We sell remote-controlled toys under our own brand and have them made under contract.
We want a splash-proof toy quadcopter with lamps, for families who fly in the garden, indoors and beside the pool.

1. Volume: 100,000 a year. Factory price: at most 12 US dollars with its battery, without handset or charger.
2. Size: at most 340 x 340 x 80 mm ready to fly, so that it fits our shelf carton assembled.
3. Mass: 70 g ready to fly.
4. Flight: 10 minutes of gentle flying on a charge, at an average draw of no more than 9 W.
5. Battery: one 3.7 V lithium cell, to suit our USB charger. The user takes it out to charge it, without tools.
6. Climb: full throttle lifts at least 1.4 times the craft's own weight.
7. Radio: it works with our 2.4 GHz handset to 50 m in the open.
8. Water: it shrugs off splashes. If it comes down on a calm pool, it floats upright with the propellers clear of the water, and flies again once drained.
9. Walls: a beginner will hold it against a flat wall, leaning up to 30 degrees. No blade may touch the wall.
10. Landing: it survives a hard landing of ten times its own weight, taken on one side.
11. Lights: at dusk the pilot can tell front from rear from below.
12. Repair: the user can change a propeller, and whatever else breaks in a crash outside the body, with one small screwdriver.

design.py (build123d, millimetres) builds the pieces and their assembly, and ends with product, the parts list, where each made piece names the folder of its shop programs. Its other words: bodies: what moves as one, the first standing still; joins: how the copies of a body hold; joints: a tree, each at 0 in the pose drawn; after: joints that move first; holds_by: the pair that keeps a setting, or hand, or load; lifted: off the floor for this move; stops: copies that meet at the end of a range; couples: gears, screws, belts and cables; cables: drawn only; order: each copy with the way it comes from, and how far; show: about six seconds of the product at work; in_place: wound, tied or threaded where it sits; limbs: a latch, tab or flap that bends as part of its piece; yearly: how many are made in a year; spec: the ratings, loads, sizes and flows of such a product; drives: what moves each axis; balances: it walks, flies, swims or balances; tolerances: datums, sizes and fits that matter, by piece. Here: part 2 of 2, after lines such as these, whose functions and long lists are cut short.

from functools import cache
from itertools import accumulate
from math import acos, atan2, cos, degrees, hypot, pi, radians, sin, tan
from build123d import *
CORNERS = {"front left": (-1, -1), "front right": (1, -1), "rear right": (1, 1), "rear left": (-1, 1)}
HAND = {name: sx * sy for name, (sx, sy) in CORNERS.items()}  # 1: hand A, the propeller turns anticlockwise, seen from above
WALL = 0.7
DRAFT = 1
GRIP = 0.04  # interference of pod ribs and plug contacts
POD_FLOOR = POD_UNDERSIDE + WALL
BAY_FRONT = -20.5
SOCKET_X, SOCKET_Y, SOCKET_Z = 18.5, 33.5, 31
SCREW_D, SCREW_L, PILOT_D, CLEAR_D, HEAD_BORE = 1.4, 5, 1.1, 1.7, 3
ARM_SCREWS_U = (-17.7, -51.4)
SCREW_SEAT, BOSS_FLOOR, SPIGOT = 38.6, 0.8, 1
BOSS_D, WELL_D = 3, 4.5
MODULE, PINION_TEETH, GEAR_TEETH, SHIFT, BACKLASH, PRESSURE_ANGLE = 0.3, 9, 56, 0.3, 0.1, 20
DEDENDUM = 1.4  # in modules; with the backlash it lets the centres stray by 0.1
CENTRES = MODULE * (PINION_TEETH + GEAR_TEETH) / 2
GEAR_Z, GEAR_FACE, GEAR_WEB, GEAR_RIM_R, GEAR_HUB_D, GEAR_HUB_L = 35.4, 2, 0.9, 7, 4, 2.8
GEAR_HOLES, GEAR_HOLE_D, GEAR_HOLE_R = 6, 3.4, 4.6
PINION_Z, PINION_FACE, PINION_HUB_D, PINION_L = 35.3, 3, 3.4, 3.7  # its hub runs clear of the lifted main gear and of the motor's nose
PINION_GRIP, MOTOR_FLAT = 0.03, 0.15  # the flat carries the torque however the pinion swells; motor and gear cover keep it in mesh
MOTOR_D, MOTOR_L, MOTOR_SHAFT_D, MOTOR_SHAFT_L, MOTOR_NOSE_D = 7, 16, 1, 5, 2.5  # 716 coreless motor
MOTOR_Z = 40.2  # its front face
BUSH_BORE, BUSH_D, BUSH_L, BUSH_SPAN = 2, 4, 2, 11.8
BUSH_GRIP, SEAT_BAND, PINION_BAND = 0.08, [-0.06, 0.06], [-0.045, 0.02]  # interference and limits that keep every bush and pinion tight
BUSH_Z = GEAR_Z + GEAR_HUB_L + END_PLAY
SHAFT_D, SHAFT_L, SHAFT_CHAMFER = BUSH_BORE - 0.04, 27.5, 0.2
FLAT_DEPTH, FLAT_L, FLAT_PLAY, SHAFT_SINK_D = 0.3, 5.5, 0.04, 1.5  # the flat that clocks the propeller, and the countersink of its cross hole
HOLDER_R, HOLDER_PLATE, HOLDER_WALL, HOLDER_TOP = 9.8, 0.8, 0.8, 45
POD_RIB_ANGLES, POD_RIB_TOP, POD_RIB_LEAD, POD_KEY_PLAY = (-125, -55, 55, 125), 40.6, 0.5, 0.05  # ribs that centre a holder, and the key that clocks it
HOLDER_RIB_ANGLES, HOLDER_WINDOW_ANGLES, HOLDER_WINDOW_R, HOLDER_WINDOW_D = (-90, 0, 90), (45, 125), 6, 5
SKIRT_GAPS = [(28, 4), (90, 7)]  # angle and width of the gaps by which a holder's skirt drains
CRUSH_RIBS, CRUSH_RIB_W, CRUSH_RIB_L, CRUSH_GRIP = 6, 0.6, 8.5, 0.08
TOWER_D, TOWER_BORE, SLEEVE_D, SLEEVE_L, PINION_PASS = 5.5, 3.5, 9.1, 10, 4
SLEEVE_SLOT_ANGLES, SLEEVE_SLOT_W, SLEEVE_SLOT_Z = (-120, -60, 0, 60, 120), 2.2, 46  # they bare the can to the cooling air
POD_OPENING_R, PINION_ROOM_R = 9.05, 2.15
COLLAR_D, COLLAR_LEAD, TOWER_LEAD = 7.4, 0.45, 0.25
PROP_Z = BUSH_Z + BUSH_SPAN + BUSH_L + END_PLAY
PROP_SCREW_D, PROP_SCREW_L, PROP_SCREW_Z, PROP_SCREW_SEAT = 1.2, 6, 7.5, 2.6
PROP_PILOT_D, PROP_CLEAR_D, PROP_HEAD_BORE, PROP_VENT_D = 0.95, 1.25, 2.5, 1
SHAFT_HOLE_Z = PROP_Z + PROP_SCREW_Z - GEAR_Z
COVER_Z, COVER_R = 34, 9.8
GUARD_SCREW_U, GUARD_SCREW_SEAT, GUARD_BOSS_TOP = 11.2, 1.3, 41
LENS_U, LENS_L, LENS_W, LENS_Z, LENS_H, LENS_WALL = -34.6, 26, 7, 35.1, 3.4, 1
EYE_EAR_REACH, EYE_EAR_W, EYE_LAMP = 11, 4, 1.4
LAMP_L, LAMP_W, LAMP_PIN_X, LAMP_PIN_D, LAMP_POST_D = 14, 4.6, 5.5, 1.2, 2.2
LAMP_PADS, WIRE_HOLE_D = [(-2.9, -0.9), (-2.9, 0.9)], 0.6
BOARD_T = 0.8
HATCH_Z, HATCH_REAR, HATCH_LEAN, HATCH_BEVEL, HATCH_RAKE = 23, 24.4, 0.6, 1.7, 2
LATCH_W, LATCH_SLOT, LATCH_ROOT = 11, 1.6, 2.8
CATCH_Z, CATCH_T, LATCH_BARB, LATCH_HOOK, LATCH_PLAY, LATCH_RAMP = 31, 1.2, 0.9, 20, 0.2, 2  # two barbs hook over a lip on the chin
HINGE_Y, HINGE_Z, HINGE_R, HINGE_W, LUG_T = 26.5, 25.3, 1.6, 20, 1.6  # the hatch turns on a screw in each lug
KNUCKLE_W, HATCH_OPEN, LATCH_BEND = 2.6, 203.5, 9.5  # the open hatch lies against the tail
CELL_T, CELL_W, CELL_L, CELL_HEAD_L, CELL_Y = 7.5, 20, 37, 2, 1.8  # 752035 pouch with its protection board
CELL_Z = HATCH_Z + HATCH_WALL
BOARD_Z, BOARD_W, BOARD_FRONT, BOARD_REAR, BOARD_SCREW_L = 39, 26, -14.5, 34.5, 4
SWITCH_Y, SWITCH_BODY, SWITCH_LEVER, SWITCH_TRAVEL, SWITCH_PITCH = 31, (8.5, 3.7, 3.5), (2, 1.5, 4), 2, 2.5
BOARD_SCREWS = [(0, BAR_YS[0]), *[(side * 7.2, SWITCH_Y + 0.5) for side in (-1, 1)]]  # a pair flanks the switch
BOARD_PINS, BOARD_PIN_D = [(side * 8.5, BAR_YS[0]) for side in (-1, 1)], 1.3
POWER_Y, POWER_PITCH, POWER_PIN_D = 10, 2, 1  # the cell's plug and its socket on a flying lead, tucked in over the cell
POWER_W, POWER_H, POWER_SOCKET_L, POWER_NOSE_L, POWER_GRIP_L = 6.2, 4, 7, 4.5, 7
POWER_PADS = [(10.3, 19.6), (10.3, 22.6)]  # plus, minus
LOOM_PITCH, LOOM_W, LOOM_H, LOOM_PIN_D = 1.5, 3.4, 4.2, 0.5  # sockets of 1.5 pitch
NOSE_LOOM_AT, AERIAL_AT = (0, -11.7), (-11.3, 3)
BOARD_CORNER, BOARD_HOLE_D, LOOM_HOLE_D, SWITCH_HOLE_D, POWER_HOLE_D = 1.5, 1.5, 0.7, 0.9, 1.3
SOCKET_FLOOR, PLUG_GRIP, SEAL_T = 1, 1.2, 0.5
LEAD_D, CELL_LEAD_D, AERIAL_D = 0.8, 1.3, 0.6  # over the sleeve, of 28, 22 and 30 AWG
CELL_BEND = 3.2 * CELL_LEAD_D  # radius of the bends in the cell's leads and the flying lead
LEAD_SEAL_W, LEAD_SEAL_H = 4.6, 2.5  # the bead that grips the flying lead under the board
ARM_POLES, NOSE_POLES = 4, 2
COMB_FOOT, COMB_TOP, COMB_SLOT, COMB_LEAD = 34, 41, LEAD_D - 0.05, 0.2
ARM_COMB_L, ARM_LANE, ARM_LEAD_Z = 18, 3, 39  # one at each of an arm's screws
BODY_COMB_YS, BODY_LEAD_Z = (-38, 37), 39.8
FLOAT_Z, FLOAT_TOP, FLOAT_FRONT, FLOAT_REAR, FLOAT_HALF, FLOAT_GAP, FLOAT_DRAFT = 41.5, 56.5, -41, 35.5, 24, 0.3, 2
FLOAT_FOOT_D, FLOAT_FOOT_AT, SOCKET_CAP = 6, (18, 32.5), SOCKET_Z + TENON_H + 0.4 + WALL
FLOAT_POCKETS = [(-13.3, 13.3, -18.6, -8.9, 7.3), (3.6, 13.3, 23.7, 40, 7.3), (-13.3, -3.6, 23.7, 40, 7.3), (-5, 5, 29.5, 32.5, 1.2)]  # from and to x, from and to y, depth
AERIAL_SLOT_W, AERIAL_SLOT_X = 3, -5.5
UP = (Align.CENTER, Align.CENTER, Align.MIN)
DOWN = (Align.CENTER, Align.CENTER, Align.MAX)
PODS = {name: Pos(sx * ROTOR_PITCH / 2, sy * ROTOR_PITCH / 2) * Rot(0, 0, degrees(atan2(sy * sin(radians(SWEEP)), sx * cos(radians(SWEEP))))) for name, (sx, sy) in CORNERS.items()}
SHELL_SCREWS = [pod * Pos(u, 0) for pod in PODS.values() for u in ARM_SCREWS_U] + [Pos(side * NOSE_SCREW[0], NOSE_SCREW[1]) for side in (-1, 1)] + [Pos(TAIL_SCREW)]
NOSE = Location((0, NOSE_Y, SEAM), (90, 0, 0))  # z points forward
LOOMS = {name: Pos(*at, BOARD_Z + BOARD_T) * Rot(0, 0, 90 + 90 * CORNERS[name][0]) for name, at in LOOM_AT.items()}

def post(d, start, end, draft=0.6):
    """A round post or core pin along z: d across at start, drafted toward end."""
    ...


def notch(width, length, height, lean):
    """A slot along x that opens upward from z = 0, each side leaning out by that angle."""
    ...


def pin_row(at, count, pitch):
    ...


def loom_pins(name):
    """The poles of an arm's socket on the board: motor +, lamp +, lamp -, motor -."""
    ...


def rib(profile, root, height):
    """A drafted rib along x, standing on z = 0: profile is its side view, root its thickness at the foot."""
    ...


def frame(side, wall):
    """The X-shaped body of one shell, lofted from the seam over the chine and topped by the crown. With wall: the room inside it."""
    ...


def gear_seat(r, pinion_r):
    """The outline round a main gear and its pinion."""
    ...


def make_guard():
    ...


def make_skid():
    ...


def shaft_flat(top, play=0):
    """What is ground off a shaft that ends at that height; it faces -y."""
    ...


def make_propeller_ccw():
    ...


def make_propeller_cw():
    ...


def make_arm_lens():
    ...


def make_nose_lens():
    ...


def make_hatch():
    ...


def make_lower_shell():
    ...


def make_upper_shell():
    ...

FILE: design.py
def float_pockets(grow=0, lean=FLOAT_DRAFT):
    """Recesses in the float's underside for the plugs, their leads and the switch's pins."""
    with BuildPart() as pockets:
        for x0, x1, y0, y1, depth in FLOAT_POCKETS:
            with BuildSketch(Plane(((x0 + x1) / 2, (y0 + y1) / 2, FLOAT_Z))):
                RectangleRounded(x1 - x0 + 2 * grow, y1 - y0 + 2 * grow, 1.2)
            extrude(amount=depth + grow, taper=lean)
    return pockets.part


def make_float():
    with BuildPart() as block:
        with BuildSketch(Plane((0, (FLOAT_FRONT + FLOAT_REAR) / 2, FLOAT_Z))):
            Rectangle(2 * FLOAT_HALF, FLOAT_REAR - FLOAT_FRONT)
        extrude(amount=FLOAT_TOP - FLOAT_Z, taper=FLOAT_DRAFT)
        add(frame(1, WALL + FLOAT_GAP), mode=Mode.INTERSECT)
        add(float_pockets(), mode=Mode.SUBTRACT)
        with BuildSketch(Plane(((AERIAL_SLOT_X - FLOAT_HALF) / 2, AERIAL_AT[1], FLOAT_Z))):
            RectangleRounded(FLOAT_HALF + AERIAL_SLOT_X, AERIAL_SLOT_W, 1.2)
        extrude(amount=FLOAT_TOP - FLOAT_Z, taper=-DRAFT, mode=Mode.SUBTRACT)
        # four feet stand on the caps of the skids' sockets
        with GridLocations(2 * FLOAT_FOOT_AT[0], 2 * FLOAT_FOOT_AT[1], 2, 2):
            add(post(FLOAT_FOOT_D, FLOAT_Z, SOCKET_CAP, FLOAT_DRAFT))
    return block.part


def make_motor_holder():
    plate_top, top = MOTOR_Z - POD_FLOOR, HOLDER_TOP - POD_FLOOR
    tower_foot, tower_top = BUSH_Z + 0.1 - POD_FLOOR, BUSH_Z + BUSH_SPAN + BUSH_L - 0.1 - POD_FLOOR
    with BuildPart() as holder:
        # a shallow cup over the main gear, notched for the guard's boss and for the pod's key
        Cylinder(HOLDER_R, plate_top, align=UP)
        chamfer(holder.edges().group_by(Axis.Z)[0], 0.2)
        with BuildSketch():
            add(gear_seat(HOLDER_R - HOLDER_WALL, PINION_ROOM_R))
        extrude(amount=plate_top - HOLDER_PLATE, mode=Mode.SUBTRACT)
        add([notch(w, 3, plate_top, DRAFT).moved(Rot(0, 0, side * a) * Pos(HOLDER_R - 2, 0, plate_top - HOLDER_PLATE) * Rot(180, 0, 0)) for a, w in SKIRT_GAPS for side in (-1, 1)], mode=Mode.SUBTRACT)
        with Locations((GUARD_SCREW_U, 0)):
            Cylinder(BOSS_D / 2 + 0.25, 2 * top, mode=Mode.SUBTRACT)
        with Locations(Pos(HOLDER_R - HOLDER_WALL - 0.1, 0, plate_top) * Rot(180, 0, 0)):
            add(notch(WALL + 2 * POD_KEY_PLAY, 2, plate_top, DRAFT), mode=Mode.SUBTRACT)
        with Locations(*[Rot(0, 0, side * a) * Pos(HOLDER_WINDOW_R, 0) for a in HOLDER_WINDOW_ANGLES for side in (-1, 1)]):
            Cylinder(HOLDER_WINDOW_D / 2, 2 * top, mode=Mode.SUBTRACT)
        # bearing tower and motor sleeve, tied by a web and three gussets
        add(post(TOWER_D + 0.2, tower_foot, tower_top))
        chamfer(holder.edges().group_by(Axis.Z)[-1], TOWER_LEAD)
        with Locations((-CENTRES, 0, 0)):
            add(post(SLEEVE_D, plate_top - HOLDER_PLATE, plate_top + SLEEVE_L))
        high = top - plate_top
        with Locations((0, 0, plate_top)):
            add(rib([(0, 0), (0, high), (-CENTRES, high), (-CENTRES, 0)], HOLDER_WALL, high))
        with Locations(*[Rot(0, 0, angle) * Pos(0, 0, plate_top) for angle in HOLDER_RIB_ANGLES]):
            add(rib([(0, 0), (HOLDER_R - 1.5, 0), (COLLAR_D / 2 + 0.3, high), (0, high)], HOLDER_WALL, high))
        # seats, each with a lead-in and a shoulder
        seat, motor_seat = BUSH_D - BUSH_GRIP, MOTOR_D - CRUSH_GRIP
        add(post(TOWER_BORE, tower_top, tower_foot), mode=Mode.SUBTRACT)
        for mouth, way in ((tower_foot, 1), (tower_top, -1)):
            add([post(seat, mouth, mouth + way * (BUSH_L - 0.1), 0), post(seat + 0.3, mouth, mouth + way * 0.3, 30)], mode=Mode.SUBTRACT)
        with Locations((-CENTRES, 0, 0)):
            add([post(MOTOR_D + 0.26, plate_top + SLEEVE_L, plate_top), post(PINION_PASS, plate_top, plate_top - HOLDER_PLATE, 0)], mode=Mode.SUBTRACT)
        # crush ribs grip the motor's can
        with BuildSketch(Plane((-CENTRES, 0, plate_top), x_dir=(1, 0, 0), z_dir=(0, -1, 0))):
            Polygon((motor_seat / 2, 0), (MOTOR_D / 2 + 0.3, 0), (MOTOR_D / 2 + 0.3, CRUSH_RIB_L + 1.5), (motor_seat / 2, CRUSH_RIB_L), align=None)
        motor_axis = Axis((-CENTRES, 0, 0), (0, 0, 1))
        crush_rib = revolve(axis=motor_axis, revolution_arc=degrees(2 * CRUSH_RIB_W / MOTOR_D), mode=Mode.PRIVATE)
        add([crush_rib.rotate(motor_axis, 360 * (k + 0.5) / CRUSH_RIBS) for k in range(CRUSH_RIBS)])
        # slots between the ribs; the inboard one pinches the motor's two leads against the can
        slots = [(a, SLEEVE_SLOT_W) for a in SLEEVE_SLOT_ANGLES] + [(180, 2 * COMB_SLOT - 0.05)]
        add([notch(w, 2.5, SLEEVE_L, 0.6).moved(Pos(-CENTRES, 0, SLEEVE_SLOT_Z - POD_FLOOR) * Rot(0, 0, a) * Pos(MOTOR_D / 2 - 1, 0)) for a, w in slots], mode=Mode.SUBTRACT)
    return holder.part


def teeth(count, shift, phase):
    """The outline of an involute spur gear; phase, in pitches, turns its first tooth off +x."""
    pitch_r, angle = MODULE * count / 2, radians(PRESSURE_ANGLE)
    base, root, tip = pitch_r * cos(angle), pitch_r - MODULE * (DEDENDUM - shift), pitch_r + MODULE * (1 + min(shift, shift / 2))
    involute = lambda r: tan(a := acos(min(base / r, 1))) - a
    half = lambda r: (MODULE * (pi / 2 + 2 * shift * tan(angle)) - BACKLASH / 2) / (2 * pitch_r) + involute(pitch_r) - involute(r)
    start, edges = max(base, root), []
    for k in range(count):
        at = lambda r, a, k=k: Vector(r * cos(a + 2 * pi * (k + phase) / count), r * sin(a + 2 * pi * (k + phase) / count))
        for way in (-1, 1):
            edges.append(Edge.make_three_point_arc(*[at(r, way * half(r)) for r in (start, (start + tip) / 2, tip)]))
            if root < base:
                edges.append(Edge.make_line(at(root, way * half(base)), at(base, way * half(base))))
        edges.append(Edge.make_three_point_arc(at(tip, -half(tip)), at(tip, 0), at(tip, half(tip))))
        edges.append(Edge.make_three_point_arc(at(root, half(start)), at(root, pi / count), at(root, 2 * pi / count - half(start))))
    return Face(Wire(edges))


def make_main_gear():
    with BuildPart() as gear:
        extrude(teeth(GEAR_TEETH, -SHIFT, 0.5), GEAR_FACE, dir=(0, 0, 1))
        add(post(2 * GEAR_RIM_R + 0.1, GEAR_FACE, GEAR_WEB, 3), mode=Mode.SUBTRACT)
        add(post(GEAR_HUB_D, GEAR_WEB, GEAR_HUB_L, DRAFT))
        with PolarLocations(GEAR_HOLE_R, GEAR_HOLES):
            Hole(GEAR_HOLE_D / 2)
        Hole(SHAFT_D / 2 - 0.01)  # the shaft's knurl cuts into it
        add(post(SHAFT_D + 0.3, GEAR_HUB_L, GEAR_HUB_L - 0.3, 35), mode=Mode.SUBTRACT)
    return gear.part


def make_pinion():
    with BuildPart() as pinion:
        extrude(teeth(PINION_TEETH, SHIFT, 0), PINION_FACE, dir=(0, 0, 1))
        add(post(PINION_HUB_D + 0.04, PINION_FACE, PINION_L, DRAFT))
        Hole((MOTOR_SHAFT_D - PINION_GRIP) / 2)
        with Locations((MOTOR_SHAFT_D / 2 - MOTOR_FLAT, 0)):
            Box(2 * MOTOR_FLAT, MOTOR_SHAFT_D, PINION_FACE, align=(Align.MIN, Align.CENTER, Align.MIN))
        add(post(MOTOR_SHAFT_D + 0.2, PINION_L, PINION_L - 0.25, 30), mode=Mode.SUBTRACT)
    return pinion.part


def make_rotor_shaft():
    with BuildPart() as shaft:
        Cylinder(SHAFT_D / 2, SHAFT_L, align=UP)  # knurled over the length of the gear's hub; the ridges are left out
        chamfer(shaft.edges().filter_by(GeomType.CIRCLE), SHAFT_CHAMFER)
        add(shaft_flat(SHAFT_L), mode=Mode.SUBTRACT)
        with Locations(Pos(0, FLAT_DEPTH - SHAFT_D / 2, SHAFT_HOLE_Z) * Rot(90, 0, 0)):
            CounterSinkHole(PROP_CLEAR_D / 2, SHAFT_SINK_D / 2, counter_sink_angle=90)
    return shaft.part


def make_control_board():
    with BuildPart() as board:
        with BuildSketch():
            with Locations((0, (BOARD_FRONT + BOARD_REAR) / 2)):
                RectangleRounded(BOARD_W, BOARD_REAR - BOARD_FRONT, BOARD_CORNER)
            looms = [xy for name in CORNERS for xy in loom_pins(name)] + pin_row(NOSE_LOOM_AT, NOSE_POLES, LOOM_PITCH)
            for d, places in ((BOARD_HOLE_D, BOARD_SCREWS + BOARD_PINS), (LOOM_HOLE_D, looms), (WIRE_HOLE_D, [AERIAL_AT]),
                              (POWER_HOLE_D, POWER_PADS), (SWITCH_HOLE_D, pin_row((0, SWITCH_Y), 3, SWITCH_PITCH))):
                with Locations(*places):
                    Circle(d / 2, mode=Mode.SUBTRACT)
        extrude(amount=BOARD_T)
    return board.part


def make_lamp_board():
    with BuildPart() as board:
        with BuildSketch():
            RectangleRounded(LAMP_L, LAMP_W, 1)
            with Locations((-LAMP_PIN_X, 0), (LAMP_PIN_X, 0)):
                Circle(LAMP_PIN_D / 2, mode=Mode.SUBTRACT)
            with Locations(*LAMP_PADS):
                Circle(WIRE_HOLE_D / 2, mode=Mode.SUBTRACT)
        extrude(amount=BOARD_T)
    return board.part


# Bought parts


def make_motor_can():
    with BuildPart() as can:
        Cylinder(MOTOR_D / 2, MOTOR_L, align=DOWN)
        fillet(can.edges().group_by(Axis.Z)[-1], 0.4)
        Cylinder(MOTOR_NOSE_D / 2, 0.5, align=UP)
        with Locations((0, 0, -MOTOR_L)):
            Cylinder(MOTOR_D / 2 - 0.5, 0.8, mode=Mode.SUBTRACT)  # the brush plate lies 0.4 inside the rim
        with Locations((0, 0, 0.5)):
            Hole(MOTOR_SHAFT_D / 2 + 0.03, MOTOR_L - 1.5)
    return can.part


def make_motor_shaft():
    with BuildPart() as shaft:
        with Locations((0, 0, MOTOR_SHAFT_L)):
            Cylinder(MOTOR_SHAFT_D / 2, MOTOR_SHAFT_L + MOTOR_L - 3, align=DOWN)
        chamfer(shaft.edges().group_by(Axis.Z)[-1], 0.1)
        with Locations((MOTOR_SHAFT_D / 2 - MOTOR_FLAT, 0, MOTOR_SHAFT_L)):
            Box(MOTOR_SHAFT_D, MOTOR_SHAFT_D, PINION_FACE + 0.3, align=(Align.MIN, Align.CENTER, Align.MAX), mode=Mode.SUBTRACT)
    return shaft.part


def make_bush():
    with BuildPart() as bush:
        Cylinder(BUSH_D / 2, BUSH_L, align=UP)
        Hole(BUSH_BORE / 2)
        chamfer(bush.edges().filter_by(GeomType.CIRCLE), 0.15)
    return bush.part


def tapping_screw(d, length, head_d):
    with BuildPart() as screw:
        Cylinder(head_d / 2, 0.83 * d, align=UP)
        fillet(screw.edges().group_by(Axis.Z)[-1], 0.4 * d)
        Cylinder(d / 2, length - 0.8 * d, align=DOWN)
        with Locations((0, 0, -length)):
            Cone(0.1 * d, d / 2, 0.8 * d, align=UP)
        with Locations(*[Pos(0, 0, 0.83 * d) * Rot(0, 0, a) for a in (0, 90)]):
            Box(d, 0.25 * d, d, mode=Mode.SUBTRACT)  # cross recess
    return screw.part


def make_screw():
    return tapping_screw(SCREW_D, SCREW_L, 2.7)


def make_board_screw():
    return tapping_screw(SCREW_D, BOARD_SCREW_L, 2.7)


def make_propeller_screw():
    return tapping_screw(PROP_SCREW_D, PROP_SCREW_L, 2.3)


def make_cell():
    with BuildPart() as cell:
        with Locations((0, -CELL_HEAD_L / 2, 0)):
            Box(CELL_W, CELL_L - CELL_HEAD_L, CELL_T, align=UP)
        fillet(cell.edges().filter_by(Axis.Y), 0.3 * CELL_T)
        fillet(cell.faces().sort_by(Axis.Y)[0].edges(), 0.9)
        with Locations((0, (CELL_L - CELL_HEAD_L) / 2, CELL_T / 2)):
            Box(CELL_W - 1.5, CELL_HEAD_L, CELL_T - 2)  # protection board under tape
    return cell.part


def make_switch_body():
    length, width, height = SWITCH_BODY
    with BuildPart() as body:
        Box(length, width, height, align=UP)
        with Locations((0, 0, height)):
            Box(SWITCH_LEVER[0] + SWITCH_TRAVEL + 0.2, SWITCH_LEVER[1] + 0.2, 2, mode=Mode.SUBTRACT)
        with Locations(*pin_row((0, 0), 3, SWITCH_PITCH)):
            Box(0.6, 0.4, 3.2, align=DOWN)
    return body.part


def make_switch_lever():
    with BuildPart() as lever:  # at the off end of its travel
        with Locations((-SWITCH_TRAVEL / 2, 0, SWITCH_BODY[2] - 0.95)):
            Box(SWITCH_LEVER[0], SWITCH_LEVER[1], SWITCH_LEVER[2] + 0.95, align=UP)
    return lever.part


def shroud_length(poles):
    return (poles + 1) * LOOM_PITCH


def socket(poles):
    """A shrouded header with a key slot, standing on z = 0."""
    length = shroud_length(poles)
    with BuildPart() as shroud:
        Box(length, LOOM_W, LOOM_H, align=UP)
        with Locations((0, 0, SOCKET_FLOOR)):
            Box(length - 0.9, LOOM_W - 0.9, LOOM_H, align=UP, mode=Mode.SUBTRACT)
            Box(LOOM_PITCH, LOOM_W, LOOM_H, align=(Align.CENTER, Align.MIN, Align.MIN), mode=Mode.SUBTRACT)
        with Locations(*[(x, y, -BOARD_T - 1) for x, y in pin_row((0, 0), poles, LOOM_PITCH)]):
            Cylinder(LOOM_PIN_D / 2, BOARD_T + LOOM_H, align=UP)
    return shroud.part


def plug(poles):
    """The keyed plug of that header, in its frame."""
    length = shroud_length(poles)
    with BuildPart() as housing:
        with Locations((0, 0, SOCKET_FLOOR)):
            Box(length - 1, LOOM_W - 1, LOOM_H - SOCKET_FLOOR, align=UP)
            Box(LOOM_PITCH - 0.1, LOOM_W / 2, LOOM_H - SOCKET_FLOOR, align=(Align.CENTER, Align.MIN, Align.MIN))
        with Locations((0, 0, LOOM_H)):
            Box(length, LOOM_W, PLUG_GRIP, align=UP)
        with Locations(*pin_row((0, 0), poles, LOOM_PITCH)):
            Cylinder((LOOM_PIN_D - GRIP) / 2, LOOM_H - 0.5, align=UP, mode=Mode.SUBTRACT)  # sprung contacts
    return housing.part


def plug_seal(poles):
    """The sealant over a mated plug and header: it wets the board all round, and closes round each lead."""
    length, height = shroud_length(poles), LOOM_H + PLUG_GRIP
    with BuildPart() as seal:
        Box(length + 2 * SEAL_T, LOOM_W + 2 * SEAL_T, height + SEAL_T, align=UP)
        fillet(seal.edges().filter_by_position(Axis.Z, 0.1, 2 * height), SEAL_T)
        Box(length, LOOM_W, height, align=UP, mode=Mode.SUBTRACT)
        with Locations(*pin_row((0, 0), poles, LOOM_PITCH)):
            Hole(LEAD_D / 2)
    return seal.part


def make_arm_socket():
    return socket(ARM_POLES)


def make_arm_plug():
    return plug(ARM_POLES)


def make_arm_seal():
    return plug_seal(ARM_POLES)


def make_nose_socket():
    return socket(NOSE_POLES)


def make_nose_plug():
    return plug(NOSE_POLES)


def make_nose_seal():
    return plug_seal(NOSE_POLES)


def make_switch_seal():
    length, width, height = SWITCH_BODY
    with BuildPart() as seal:  # it closes the switch's frame against the board, so that the case keeps its air like a diving bell
        with BuildSketch():
            RectangleRounded(length + 2 * SEAL_T, width + 2 * SEAL_T, SEAL_T)
            Rectangle(length, width, mode=Mode.SUBTRACT)
        extrude(amount=height)
    return seal.part


def make_lead_seal():
    pitch = POWER_PADS[1][1] - POWER_PADS[0][1]
    with BuildPart() as seal:  # it sets round the roots of the flying lead, and keeps pull and bending off their solder
        with BuildSketch():
            SlotCenterToCenter(pitch, LEAD_SEAL_W, rotation=90)
        extrude(amount=-LEAD_SEAL_H)
        fillet(seal.edges().group_by(Axis.Z)[0], SEAL_T)
        with Locations(*[Pos(-CELL_BEND, side * pitch / 2) * Rot(90, 0, 180) for side in (-1, 1)]):
            Torus(CELL_BEND, CELL_LEAD_D / 2, mode=Mode.SUBTRACT)
    return seal.part


def power_key(inset):
    """The section of the cell plug's nose: two cut corners key it."""
    with BuildSketch() as section:
        Rectangle(POWER_H - 2 * inset, POWER_W - 2 * inset)
        chamfer(section.vertices().group_by(Axis.X)[0], 0.8)
    return section.sketch


def make_cell_socket():
    with BuildPart() as shroud:  # its mouth lies at z = 0
        Box(POWER_H, POWER_W, POWER_SOCKET_L, align=DOWN)
        chamfer(shroud.edges().filter_by(Axis.Z), 0.4)
        extrude(power_key(0.5), -POWER_NOSE_L, mode=Mode.SUBTRACT)
        with Locations(*[(0, side * POWER_PITCH / 2, -0.8) for side in (-1, 1)]):
            Cylinder(POWER_PIN_D / 2, POWER_NOSE_L, align=DOWN)
    return shroud.part


def make_cell_plug():
    with BuildPart() as housing:  # in the socket's frame
        Box(POWER_H, POWER_W, POWER_GRIP_L, align=UP)
        chamfer(housing.edges().filter_by(Axis.Z), 0.4)
        with Locations(*[(0, side * POWER_W / 2, POWER_GRIP_L * k / 4) for side in (-1, 1) for k in (1, 2, 3)]):
            Box(POWER_H, 0.6, 0.8, mode=Mode.SUBTRACT)  # grip
        extrude(power_key(0.55), 0.1 - POWER_NOSE_L)
        with Locations(*[(0, side * POWER_PITCH / 2) for side in (-1, 1)]):
            Cylinder((POWER_PIN_D - GRIP) / 2, POWER_NOSE_L, align=DOWN, mode=Mode.SUBTRACT)  # sprung contacts
    return housing.part


FLIP = Rot(180, 0, 0)
MOTORS = {name: pod * Pos(-CENTRES, 0, MOTOR_Z) * FLIP for name, pod in PODS.items()}
HUBS = {name: pod * Pos(0, 0, PROP_Z) * Rot(0, 0, 90) for name, pod in PODS.items()}
LENSES = {name: pod * Pos(LENS_U, 0, LENS_Z) for name, pod in PODS.items()}
EYE = NOSE * FLIP
LAMPS = [*(at * Pos(0, 0, LENS_H + BOARD_T) * FLIP for at in LENSES.values()), EYE * Pos(0, 0, EYE_LAMP + BOARD_T) * FLIP]
BOARD_TOP = BOARD_Z + BOARD_T
NOSE_LOOM, SWITCH = Pos(*NOSE_LOOM_AT, BOARD_TOP), Pos(0, SWITCH_Y, BOARD_Z) * FLIP
POWER_Z = BOARD_Z - CELL_BEND  # its stiff leads carry the plug between cell and board
POWER = Pos(0, POWER_Y, POWER_Z) * Rot(0, 90, 0)
LEAD_ROOT = Pos(POWER_PADS[0][0], (POWER_PADS[0][1] + POWER_PADS[1][1]) / 2, BOARD_Z)

if __name__ == "__main__":
    guard, skid, holder, bush, gear, pinion, shaft = make_guard(), make_skid(), make_motor_holder(), make_bush(), make_main_gear(), make_pinion(), make_rotor_shaft()
    can, motor_shaft, ccw, cw, lens, lamp = make_motor_can(), make_motor_shaft(), make_propeller_ccw(), make_propeller_cw(), make_arm_lens(), make_lamp_board()
    screw, board_screw, propeller_screw = make_screw(), make_board_screw(), make_propeller_screw()
    arm_socket, arm_plug, arm_seal = make_arm_socket(), make_arm_plug(), make_arm_seal()
    assembly = Compound(children=[
        make_lower_shell(),  # Lower shell-1
        make_upper_shell(),  # Upper shell-1
        make_float(),  # Float-1
        make_hatch(),  # Battery hatch-1
        *[Pos(side * HINGE_W / 2, HINGE_Y, HINGE_Z) * Rot(0, side * 90, 0) * screw for side in (-1, 1)],  # Hinge screw
        *[pod * Pos(0, 0, COVER_Z) * guard for pod in PODS.values()],  # Guard
        *[Rot(0, 0, turn) * Pos(SOCKET_X, 0) * skid for turn in (0, 180)],  # Skid
        *[pod * Pos(0, 0, POD_FLOOR) * holder for pod in PODS.values()],  # Motor holder
        *[pod * Pos(0, 0, z) * bush for pod in PODS.values() for z in (BUSH_Z, BUSH_Z + BUSH_SPAN)],  # Bush
        *[at * can for name, at in MOTORS.items() if HAND[name] > 0],  # Motor A can
        *[at * can for name, at in MOTORS.items() if HAND[name] < 0],  # Motor B can
        *[at * motor_shaft for name, at in MOTORS.items() if HAND[name] > 0],  # Motor A shaft
        *[at * motor_shaft for name, at in MOTORS.items() if HAND[name] < 0],  # Motor B shaft
        *[pod * Pos(-CENTRES, 0, PINION_Z) * pinion for pod in PODS.values()],  # Pinion
        *[pod * Pos(0, 0, GEAR_Z) * gear for pod in PODS.values()],  # Main gear
        *[pod * Pos(0, 0, GEAR_Z) * Rot(0, 0, 90) * shaft for pod in PODS.values()],  # Rotor shaft
        *[at * ccw for name, at in HUBS.items() if HAND[name] > 0],  # Propeller A
        *[at * cw for name, at in HUBS.items() if HAND[name] < 0],  # Propeller B
        *[at * Pos(0, -PROP_SCREW_SEAT, PROP_SCREW_Z) * Rot(90, 0, 0) * propeller_screw for at in HUBS.values()],  # Propeller screw
        *[at * lens for name, at in LENSES.items() if "front" in name],  # Front arm lens
        *[at * lens for name, at in LENSES.items() if "rear" in name],  # Rear arm lens
        EYE * make_nose_lens(),  # Nose lens-1
        *[at * lamp for at in LAMPS],  # Lamp board
        Pos(0, 0, BOARD_Z) * make_control_board(),  # Control board-1
        SWITCH * make_switch_body(),  # Power switch body-1
        SWITCH * make_switch_lever(),  # Power switch lever-1
        SWITCH * make_switch_seal(),  # Switch seal-1
        LEAD_ROOT * make_lead_seal(),  # Lead seal-1
        *[at * arm_socket for at in LOOMS.values()],  # Arm socket
        *[at * arm_plug for at in LOOMS.values()],  # Arm plug
        *[at * arm_seal for at in LOOMS.values()],  # Arm seal
        NOSE_LOOM * make_nose_socket(),  # Nose socket-1
        NOSE_LOOM * make_nose_plug(),  # Nose plug-1
        NOSE_LOOM * make_nose_seal(),  # Nose seal-1
        POWER * make_cell_socket(),  # Cell socket-1
        POWER * make_cell_plug(),  # Cell plug-1
        Pos(0, CELL_Y, CELL_Z) * make_cell(),  # Cell-1
        *[at * Pos(0, 0, SCREW_SEAT) * FLIP * screw for at in SHELL_SCREWS],  # Shell screw
        *[pod * Pos(GUARD_SCREW_U, 0, COVER_Z + GUARD_SCREW_SEAT) * FLIP * screw for pod in PODS.values()],  # Guard screw
        *[Pos(*at, BOARD_TOP) * board_screw for at in BOARD_SCREWS],  # Board screw
    ])


def copies(piece, count):
    return [f"{piece}-{k + 1}" for k in range(count)]


def spot(frame_, x, y, z):
    return [round(v, 2) for v in (frame_ * Pos(x, y, z)).position]


def way(frame_, x, y, z):
    return [round(v, 3) for v in ((frame_ * Pos(x, y, z)).position - frame_.position).normalized()]


def wire(colour, d, *stations):
    """A lead on the airframe through stations of (frame, point, direction)."""
    return {"d": d, "finish": f"{colour} plastic", "through": [["airframe", spot(at, *point), way(at, *direction)] for at, point, direction in stations]}


BEND = 3.2 * LEAD_D  # radius of the looms' bends

# The copies at each corner
CORNER_PARTS = {}
for k, name in enumerate(CORNERS):
    letter, pair = "A" if HAND[name] > 0 else "B", k // 2 + 1
    CORNER_PARTS[name] = {
        **{key: f"{piece}-{k + 1}" for key, piece in dict(guard="Guard", holder="Motor holder", pinion="Pinion", gear="Main gear", shaft="Rotor shaft", screw="Propeller screw", lamp="Lamp board").items()},
        "can": f"Motor {letter} can-{pair}", "spindle": f"Motor {letter} shaft-{pair}", "propeller": f"Propeller {letter}-{pair}",
        "bushes": [f"Bush-{2 * k + 1}", f"Bush-{2 * k + 2}"], "lens": f"{name.split()[0].title()} arm lens-{k % 2 + 1}"}


def to_plug(x, y):
    """The last stations of a lead, from its slot in one of the body's combs: it arches over into its plug."""
    here, top, back = Pos(), BOARD_TOP + LOOM_H + PLUG_GRIP, 1 if y > 0 else -1
    comb = (here, (x, BODY_COMB_YS[y > 0], BODY_LEAD_Z), (0, -back, 0))
    arch = [(here, (x, y + back * BEND, top + BEND), (0, -back, 0)), (here, (x, y, top), (0, 0, -1))]
    if y > 0:
        return [comb, (here, (x, y + 2 * BEND, top), (0, -0.1, 1)), *arch]
    return [comb, (here, (x, y - 3 * BEND - 0.5, BODY_LEAD_Z), (0, 1, 0)), (here, (x, y - 2 * BEND, BODY_LEAD_Z + BEND + 0.5), (0, 0, 1)), (here, (x, y - 2 * BEND, top), (0, 0, 1)), *arch]


def arm_loom(name):
    """Two motor leads and two lamp leads, from their ends through the arm's combs to its plug."""
    pod, (sx, sy), here, pins = PODS[name], CORNERS[name], Pos(), loom_pins(name)
    (outer, inner), leads = ARM_SCREWS_U, []
    for side, colour, motor_pin, lamp_pin in zip((-1, 1), ("red", "blue") if HAND[name] < 0 else ("white", "black"), (0, 3), (1, 2)):
        v = side * sx * sy  # side -1 is the plus lead, and runs on the waist's side of the arm

        def inward(pin, z):
            turn = BEND + 0.4 + 0.7 * pin
            corner = (pins[pin][0] + sx * turn * 0.8, BODY_COMB_YS[sy > 0] + sy * (turn + 0.2), z + 0.3)
            return [(pod, (inner, v * ARM_LANE, z), (-1, 0, 0)), (pod, (inner - 2, v * ARM_LANE, z), (-1, 0, 0)), (here, corner, (-sx, -sy * 0.25, 0)), *to_plug(*pins[pin])]

        can_top, can_side, pair = MOTOR_Z + MOTOR_L - 0.4, -CENTRES - (MOTOR_D + LEAD_D) / 2 - 0.02, v * COMB_SLOT / 2
        leads.append(wire(colour, LEAD_D, (pod, (can_side + 2 * BEND, pair, can_top), (0, 0, 1)), (pod, (can_side + BEND, pair, can_top + BEND), (-1, 0, 0)),
                          (pod, (can_side, pair, can_top), (0, 0, -1)), (pod, (can_side, pair, SLEEVE_SLOT_Z + 4.6), (0, 0, -1)), (pod, (can_side - 1.1, pair, SLEEVE_SLOT_Z + 0.2), (0, 0, -1)),
                          (pod, (can_side - 1.1, v * ARM_LANE, ARM_LEAD_Z + BEND), (0, 0, -1)), (pod, (outer, v * ARM_LANE, ARM_LEAD_Z), (-1, 0, 0)), *inward(motor_pin, ARM_LEAD_Z)))
        (pad_u, pad_v), pad_z = LAMP_PADS[side > 0], LENS_Z + LENS_H + BOARD_T  # the lamp board lies face down
        leads.append(wire("red" if side < 0 else "black", LEAD_D, (pod, (LENS_U + pad_u, -pad_v, pad_z), (0, 0, 1)),
                          (pod, (LENS_U + pad_u - BEND, -pad_v, pad_z + BEND + 0.6 * (side + 1)), (-1, 0, 0)),
                          (pod, (inner + 2.5, v * ARM_LANE, ARM_LEAD_Z + LEAD_D + 0.2), (-1, 0, -0.15)), *inward(lamp_pin, ARM_LEAD_Z + LEAD_D)))
    return leads


def fixed_leads():
    """The nose lamp's pair, the socket's flying lead, the cell's pair and the aerial."""
    here, leads, head_y = Pos(), [], CELL_Y + (CELL_L - CELL_HEAD_L) / 2
    for k, (colour, pad, pin, (pad_x, pad_y)) in enumerate(zip(("red", "black"), LAMP_PADS, pin_row(NOSE_LOOM_AT, NOSE_POLES, LOOM_PITCH), POWER_PADS)):
        leads.append(wire(colour, LEAD_D, (LAMPS[-1], (*pad, 0), (0, 0, -1)), (here, (pin[0], FLOAT_FRONT - 3, BODY_LEAD_Z), (0, 1, 0)), *to_plug(*pin)))
        # both pairs lie in a loop over the cell; drawn out, the flying lead holds the socket 20 clear of the bay's mouth
        y, r = POWER_Y + POWER_PITCH * (0.5 - k), CELL_BEND + 1.45 * k
        leads.append(wire(colour, CELL_LEAD_D, (here, (-POWER_SOCKET_L, y, POWER_Z), (-1, 0, 0)), (here, (-POWER_SOCKET_L - r, (y + pad_y) / 2, POWER_Z), (0, 1, 0)),
                          (here, (-POWER_SOCKET_L, pad_y, POWER_Z), (1, 0, 0)), (here, (pad_x - CELL_BEND, pad_y, POWER_Z), (1, 0, 0)), (here, (pad_x, pad_y, BOARD_Z), (0, 0, 1))))
        lane, end = head_y + 1.5 * k, -3 - 3.5 * k
        leads.append(wire(colour, CELL_LEAD_D, (here, (POWER_GRIP_L, y, POWER_Z), (1, 0, 0)), (here, (POWER_GRIP_L + r, (y + lane) / 2, POWER_Z - 0.5), (0, 1, -0.15)),
                          (here, (POWER_GRIP_L, lane, POWER_Z - 1.4), (-1, 0, -0.1)), (here, (end + 5, lane, POWER_Z - 1.6), (-1, 0, 0)), (here, (end, head_y, CELL_Z + CELL_T - 1), (-0.6, -0.3 * k, -1))))
    leads.append(wire("white", AERIAL_D, (here, (*AERIAL_AT, BOARD_TOP), (0, 0, 1)), (here, (AERIAL_SLOT_X - 1.6, AERIAL_AT[1], FLOAT_TOP - 1.6), (0.2, 0, 1)),
                      (here, (AERIAL_SLOT_X + 1.2, AERIAL_AT[1], FLOAT_TOP + 0.7), (1, 0.1, 0)), (here, (1, AERIAL_AT[1] + 10, FLOAT_TOP + 0.5), (0, 1, 0))))
    return leads


def from_above(*names, travel=40):
    return {"put": list(names), "from": [0, 0, 1], "travel": travel}


def from_below(*names, travel=40):
    return {"put": list(names), "from": [0, 0, -1], "travel": travel}


def corner_groups(name, part):
    return [
        {"group": f"{name} motor", "steps": [{"put": [part["can"], part["spindle"]]}, from_below(part["pinion"], travel=6)]},
        {"group": f"{name} drive", "steps": [{"put": [part["holder"]]}, from_below(part["bushes"][0], travel=6), from_above(part["bushes"][1], travel=6), from_above(f"@{name} motor", travel=22)]},
        {"group": f"{name} spindle", "steps": [{"put": [part["shaft"]]}, from_below(part["gear"], travel=6)]}]


def spin(turns):
    return {f"{name} rotor": HAND[name] * 360 * count for name, count in zip(CORNERS, turns)}


MOTOR = "coreless motor 7 x 16, D-cut shaft 1, 3.7 V, 46000 rpm, potted brush cap"
SLIDE_SWITCH = "slide switch SPDT, 8.5 x 3.7, 2 mm travel, lever 4"
SEALANT = "polyurethane sealant for electronics, dispensed in place"
RATIO = GEAR_TEETH / PINION_TEETH
MOTOR_TORQUE, STALL_TORQUE, MOTOR_RPM, GEAR_EFFICIENCY = 0.00065, 0.002, 31000, 0.9  # N m at 0.9 A and stalled, rpm at 0.9 A

product = {
    "name": "Splash-proof toy quadcopter",
    "yearly": 100000,
    "pieces": {
        "Lower shell": {"folder": "lower_shell", "material": "PP", "finish": "black plastic"},  # impact copolymer
        "Upper shell": {"folder": "upper_shell", "material": "PP", "finish": "white plastic"},  # impact copolymer
        "Float": {"folder": "float", "material": "foam", "finish": "white foam"},  # expanded PP beads of 30 g a litre, fused by steam in a vented mould, 1 g
        "Battery hatch": {"folder": "hatch", "material": "PP", "finish": "black plastic"},  # impact copolymer
        "Guard": {"folder": "guard", "material": "PP", "finish": "black plastic"},  # impact copolymer
        "Skid": {"folder": "skid", "material": "PP", "finish": "black plastic"},  # impact copolymer
        "Propeller A": {"folder": "propeller_ccw", "material": "PP", "finish": "black plastic"},  # impact copolymer
        "Propeller B": {"folder": "propeller_cw", "material": "PP", "finish": "black plastic"},  # impact copolymer
        "Motor holder": {"folder": "motor_holder", "material": "acetal (POM)", "finish": "white plastic"},
        "Main gear": {"folder": "main_gear", "material": "acetal (POM)", "finish": "white plastic"},
        "Pinion": {"folder": "pinion", "material": "PA6", "finish": "#e6dcc0 plastic"},
        "Rotor shaft": {"folder": "rotor_shaft", "material": "stainless steel 304", "finish": "stainless steel"},
        "Front arm lens": {"folder": "arm_lens", "material": "PC", "finish": "#ff9a5c plastic"},
        "Rear arm lens": {"folder": "arm_lens", "material": "PC", "finish": "#8fd858 plastic"},
        "Nose lens": {"folder": "nose_lens", "material": "PC", "finish": "#ffae80 plastic"},
        "Control board": {"folder": "control_board", "material": "FR4", "finish": "red plastic"},  # on both boards, solder mask under clear lacquer
        "Lamp board": {"folder": "lamp_board", "material": "FR4", "finish": "white plastic"},
        "Motor A can": {"bought": f"{MOTOR}, white and black leads 130 long", "material": "steel, nickel plated", "finish": "nickel", "grams": 2.5},
        "Motor A shaft": {"bought": f"{MOTOR}, white and black leads 130 long", "material": "stainless steel", "finish": "steel", "grams": 0.15},
        "Motor B can": {"bought": f"{MOTOR}, red and blue leads 130 long", "material": "steel, nickel plated", "finish": "nickel", "grams": 2.5},
        "Motor B shaft": {"bought": f"{MOTOR}, red and blue leads 130 long", "material": "stainless steel", "finish": "steel", "grams": 0.15},
        "Bush": {"bought": "sintered bronze bush 2 x 4 x 2, oiled", "material": "sintered bronze", "finish": "bronze", "grams": 0.12},
        "Cell": {"bought": "lithium polymer pouch cell 752035, 3.7 V, 400 mAh, 30C, 7.5 x 20 x 37 with potted protection board (12 A) and thermistor", "material": "foil pouch, lithium polymer", "finish": "silver foil", "grams": 11},
        "Power switch body": {"bought": SLIDE_SWITCH, "material": "zinc steel", "finish": "zinc steel", "grams": 0.24},
        "Power switch lever": {"bought": SLIDE_SWITCH, "material": "pom", "finish": "black plastic", "grams": 0.04},
        "Arm socket": {"bought": "keyed header, 4 poles, 1.5 pitch, 3.5 A", "material": "nylon", "finish": "#f0ead6 plastic", "grams": 0.11},
        "Arm plug": {"bought": "keyed crimp plug, 4 poles, 1.5 pitch, 3.5 A", "material": "nylon", "finish": "white plastic", "grams": 0.09},
        "Nose socket": {"bought": "keyed header, 2 poles, 1.5 pitch, 3.5 A", "material": "nylon", "finish": "#f0ead6 plastic", "grams": 0.06},
        "Nose plug": {"bought": "keyed crimp plug, 2 poles, 1.5 pitch, 3.5 A", "material": "nylon", "finish": "white plastic", "grams": 0.05},
        "Cell socket": {"bought": "keyed battery socket, 2 gilt bullet pins, 2.0 pitch, 15 A, on 22 AWG flying leads", "material": "nylon", "finish": "#f0ead6 plastic", "grams": 0.25},
        "Cell plug": {"bought": "keyed battery plug, 2 gilt contacts, 2.0 pitch, 15 A", "material": "nylon", "finish": "white plastic", "grams": 0.25},  # it comes on the cell's leads
        "Arm seal": {"bought": SEALANT, "material": "polyurethane", "finish": "#d8d8d0 plastic", "grams": 0.08},
        "Nose seal": {"bought": SEALANT, "material": "polyurethane", "finish": "#d8d8d0 plastic", "grams": 0.06},
        "Switch seal": {"bought": SEALANT, "material": "polyurethane", "finish": "#d8d8d0 plastic", "grams": 0.05},
        "Lead seal": {"bought": SEALANT, "material": "polyurethane", "finish": "#d8d8d0 plastic", "grams": 0.07},
        "Hinge screw": {"bought": f"TAPPING {SCREW_D}x{SCREW_L}", "finish": "zinc steel"},
        "Shell screw": {"bought": f"TAPPING {SCREW_D}x{SCREW_L}", "finish": "zinc steel"},
        "Guard screw": {"bought": f"TAPPING {SCREW_D}x{SCREW_L}", "finish": "zinc steel"},
        "Board screw": {"bought": f"TAPPING {SCREW_D}x{BOARD_SCREW_L}", "finish": "zinc steel"},
        "Propeller screw": {"bought": f"TAPPING {PROP_SCREW_D}x{PROP_SCREW_L}", "finish": "zinc steel"},
    },
    "bodies": {
        "airframe": ["Lower shell-1", *copies("Hinge screw", 2)],  # the cell counts with it, though it only lies in its bay and comes out through the hatch
        **{f"{name} rotor": [part[key] for key in ("shaft", "gear", "propeller", "screw")] for name, part in CORNER_PARTS.items()},
        **{f"{name} motor": [part["spindle"], part["pinion"]] for name, part in CORNER_PARTS.items()},
        "hatch": ["Battery hatch-1"],
        "switch": ["Power switch lever-1"],
    },
    "joins": [
        *[join for part in CORNER_PARTS.values() for join in (
            [part["bushes"][0], part["holder"], "press"], [part["bushes"][1], part["holder"], "press"], [part["can"], part["holder"], "press"],
            [part["pinion"], part["spindle"], "press"], [part["gear"], part["shaft"], "press"], [part["holder"], "Lower shell-1", "press"])],
        ["Lamp board-5", "Nose lens-1", "press"],
        *[[part, "Lower shell-1", "press"] for part in (*copies("Skid", 2), *copies("Guard", 4))],  # the low bead of each peg and tenon also clicks into a groove
        *[[part, "Control board-1", "solder"] for part in (*copies("Arm socket", 4), "Nose socket-1", "Power switch body-1")],
        *[[seal, "Control board-1", "glue"] for seal in (*copies("Arm seal", 4), "Nose seal-1", "Switch seal-1", "Lead seal-1")],
        *[[plug_, plug_.replace("plug", "socket"), "press"] for plug_ in (*copies("Arm plug", 4), "Nose plug-1", "Cell plug-1")],  # plugged by hand and held by their contacts
    ],
    "joints": [
        *[{"name": f"{name} rotor", "type": "hinge", "on": "airframe", "moves": f"{name} rotor", "at": spot(pod, 0, 0, BUSH_Z + BUSH_SPAN / 2), "axis": [0, 0, 1]} for name, pod in PODS.items()],
        *[{"name": f"{name} motor", "type": "hinge", "on": "airframe", "moves": f"{name} motor", "at": list(at.position), "axis": [0, 0, 1]} for name, at in MOTORS.items()],
        {"name": "hatch", "type": "hinge", "on": "airframe", "moves": "hatch", "at": [0, HINGE_Y, HINGE_Z], "axis": [1, 0, 0], "range": [0, HATCH_OPEN],
         "after": {"latch": LATCH_BEND}, "holds_by": ["Battery hatch-1", "Lower shell-1"], "lifted": True},
        {"name": "switch", "type": "slide", "on": "airframe", "moves": "switch", "at": spot(SWITCH, 0, 0, SWITCH_BODY[2]), "axis": [1, 0, 0], "range": [0, SWITCH_TRAVEL]},
    ],
    "limbs": [{"name": "latch", "of": "Battery hatch-1", "box": [[-LATCH_W / 2 - 0.5, BAY_FRONT - 2, CELL_Z + 0.1], [LATCH_W / 2 + 0.5, BAY_FRONT + LATCH_ROOT, CATCH_Z + LATCH_RAMP + 1]],
               "at": [0, BAY_FRONT + HATCH_RAKE + 0.2, CELL_Z], "axis": [-1, 0, 0], "range": [0, LATCH_BEND]}],
    "stops": [{"joint": "hatch", "at": angle, "between": ["Battery hatch-1", "Lower shell-1"]} for angle in (0, HATCH_OPEN)],
    "couples": [{"follows": f"{name} motor", "drive": f"{name} rotor", "ratio": -RATIO, "between": [part["pinion"], part["gear"]]} for name, part in CORNER_PARTS.items()],
    "drives": [{"joint": f"{name} rotor", "by": [part["can"], part["spindle"]], "rated": MOTOR_TORQUE * RATIO * GEAR_EFFICIENCY, "peak": STALL_TORQUE * RATIO * GEAR_EFFICIENCY,
                "speed": MOTOR_RPM * 6 / RATIO, "brake": False} for name, part in CORNER_PARTS.items()],
    # On calm water: foam and plastics carry it 55 deep and 2 degrees nose up, with the blades at least 3 clear.
    # Shell, bay, hoods and gear covers flood and drain, and each live part is covered by itself: the boards are dipped in lacquer after all soldering, with headers and switch masked,
    # the loom plugs and the switch's frame are sealed to the board, the motors' brush caps and the cell's board are potted, and silicone grease fills the switch and the cell plug.
    "balances": True,
    # Cell rail: 3.7 V from the pouch cell, about 1.6 A in the hover, 3.6 A at full throttle and at most 10.8 A with all four rotors blocked,
    # by 22 AWG leads, the 15 A cell plug, the flying lead and the board's inner planes. The cell's protection board (12 A) is its fuse. The cell is charged outside the craft.
    # Switched rail: 3.7 V, 0.1 A, from the slide switch to the regulator and the five lamps.
    # Logic rail: 3.0 V, 40 mA, from the regulator to controller, receiver and motion sensor, all on the board; the aerial is a quarter-wave wire.
    # Each motor: 0.9 A (2.7 A stalled, 3.1 A on a full cell) from the cell rail, by the outer poles of its 3.5 A arm plug and its own low-side MOSFET (5 A) with flywheel diode.
    # Its resettable fuse (1.5 A) holds 1.0 A and trips from 2.0 A on the warm board. The controller shuts all gates when a blocked rotor makes the cell sag,
    # or when the 50 milliohm resistor in a motor's return shows that its rotor drags.
    # The rotor's wash cools each motor through the slots of hood and sleeve.
    # Each lamp: 10 mA from the switched rail and a common MOSFET, by the inner poles of its arm plug or by the nose plug.
    # Stop: with the switch off, resistors hold all gates low. There are no brakes or encoders.
    "cables": [*[lead for name in CORNERS for lead in arm_loom(name)], *fixed_leads()],
    "order": [
        *[group for name, part in CORNER_PARTS.items() for group in corner_groups(name, part)],
        {"group": "nose lamp", "steps": [{"put": ["Nose lens-1"]}, {"put": ["Lamp board-5"], "from": [0, 1, 0], "travel": 6}]},
        {"group": "controller", "steps": [{"put": ["Control board-1"]}, from_above(*copies("Arm socket", 4), "Nose socket-1", travel=6),
                                          from_below("Power switch body-1", "Power switch lever-1", travel=6), {"put": ["Switch seal-1", "Lead seal-1"], "in_place": "poured"}]},
        {"group": "cell lead", "steps": [{"put": ["Cell socket-1"]}, {"put": ["Cell plug-1"], "from": [1, 0, 0], "travel": 8}]},  # mated in the hand, outside the bay
        {"put": ["Lower shell-1"]},
        from_above(*copies("Front arm lens", 2), *copies("Rear arm lens", 2), travel=15),
        from_above(*copies("Lamp board", 4), travel=10),
        from_above("@nose lamp", travel=15),
        *[from_above(f"@{name} drive", travel=15) for name in CORNERS],
        from_above("@controller", travel=20),
        from_above(*copies("Board screw", len(BOARD_SCREWS)), travel=15),
        from_above(*copies("Arm plug", 4), "Nose plug-1", travel=10),
        {"put": [*copies("Arm seal", 4), "Nose seal-1"], "in_place": "poured"},
        from_above("Float-1", travel=25),
        from_above("Upper shell-1"),
        from_below(*copies("Shell screw", len(SHELL_SCREWS)), travel=20),
        *[from_below(f"@{name} spindle") for name in CORNERS],
        from_below(*copies("Guard", 4)),
        from_below(*copies("Guard screw", 4), travel=12),
        from_above(*copies("Propeller A", 2), *copies("Propeller B", 2), travel=20),
        *[{"put": [part["screw"]], "from": way(PODS[name], 1, 0, 0), "travel": 15} for name, part in CORNER_PARTS.items()],
        from_below(*copies("Skid", 2), travel=15),
        from_below("@cell lead", travel=20),
        from_below("Cell-1", travel=15),
        from_below("Battery hatch-1", travel=12),
        *[{"put": [f"Hinge screw-{k + 1}"], "from": [side, 0, 0], "travel": 12} for k, side in enumerate((-1, 1))],
    ],
    "show": [
        {"move": {"switch": SWITCH_TRAVEL}, "seconds": 0.5},
        {"light": True, "seconds": 0.4},
        {"move": spin((2, 2, 2, 2)), "seconds": 1.5},
        {"move": spin((6, 6, 6, 6)), "seconds": 1.4, "steady": True},
        {"move": spin((8, 10, 10, 8)), "seconds": 1.1, "steady": True},
        {"move": spin((12, 12, 14, 10)), "seconds": 1.1, "steady": True},
    ],
    "tolerances": {
        "Motor holder": {"features": [{"at": [0, 0, round(z + BUSH_L / 2 - POD_FLOOR, 2)], "size": SEAT_BAND} for z in (BUSH_Z, BUSH_Z + BUSH_SPAN)]},
        "Pinion": {"features": [{"at": [(PINION_GRIP - MOTOR_SHAFT_D) / 2, 0, PINION_FACE / 2], "size": PINION_BAND}]},
    },
    "spec": {"size": [310, 310, 72], "grams": 70, "volts": 3.7, "watts": 9, "run_hours": 0.17},
}
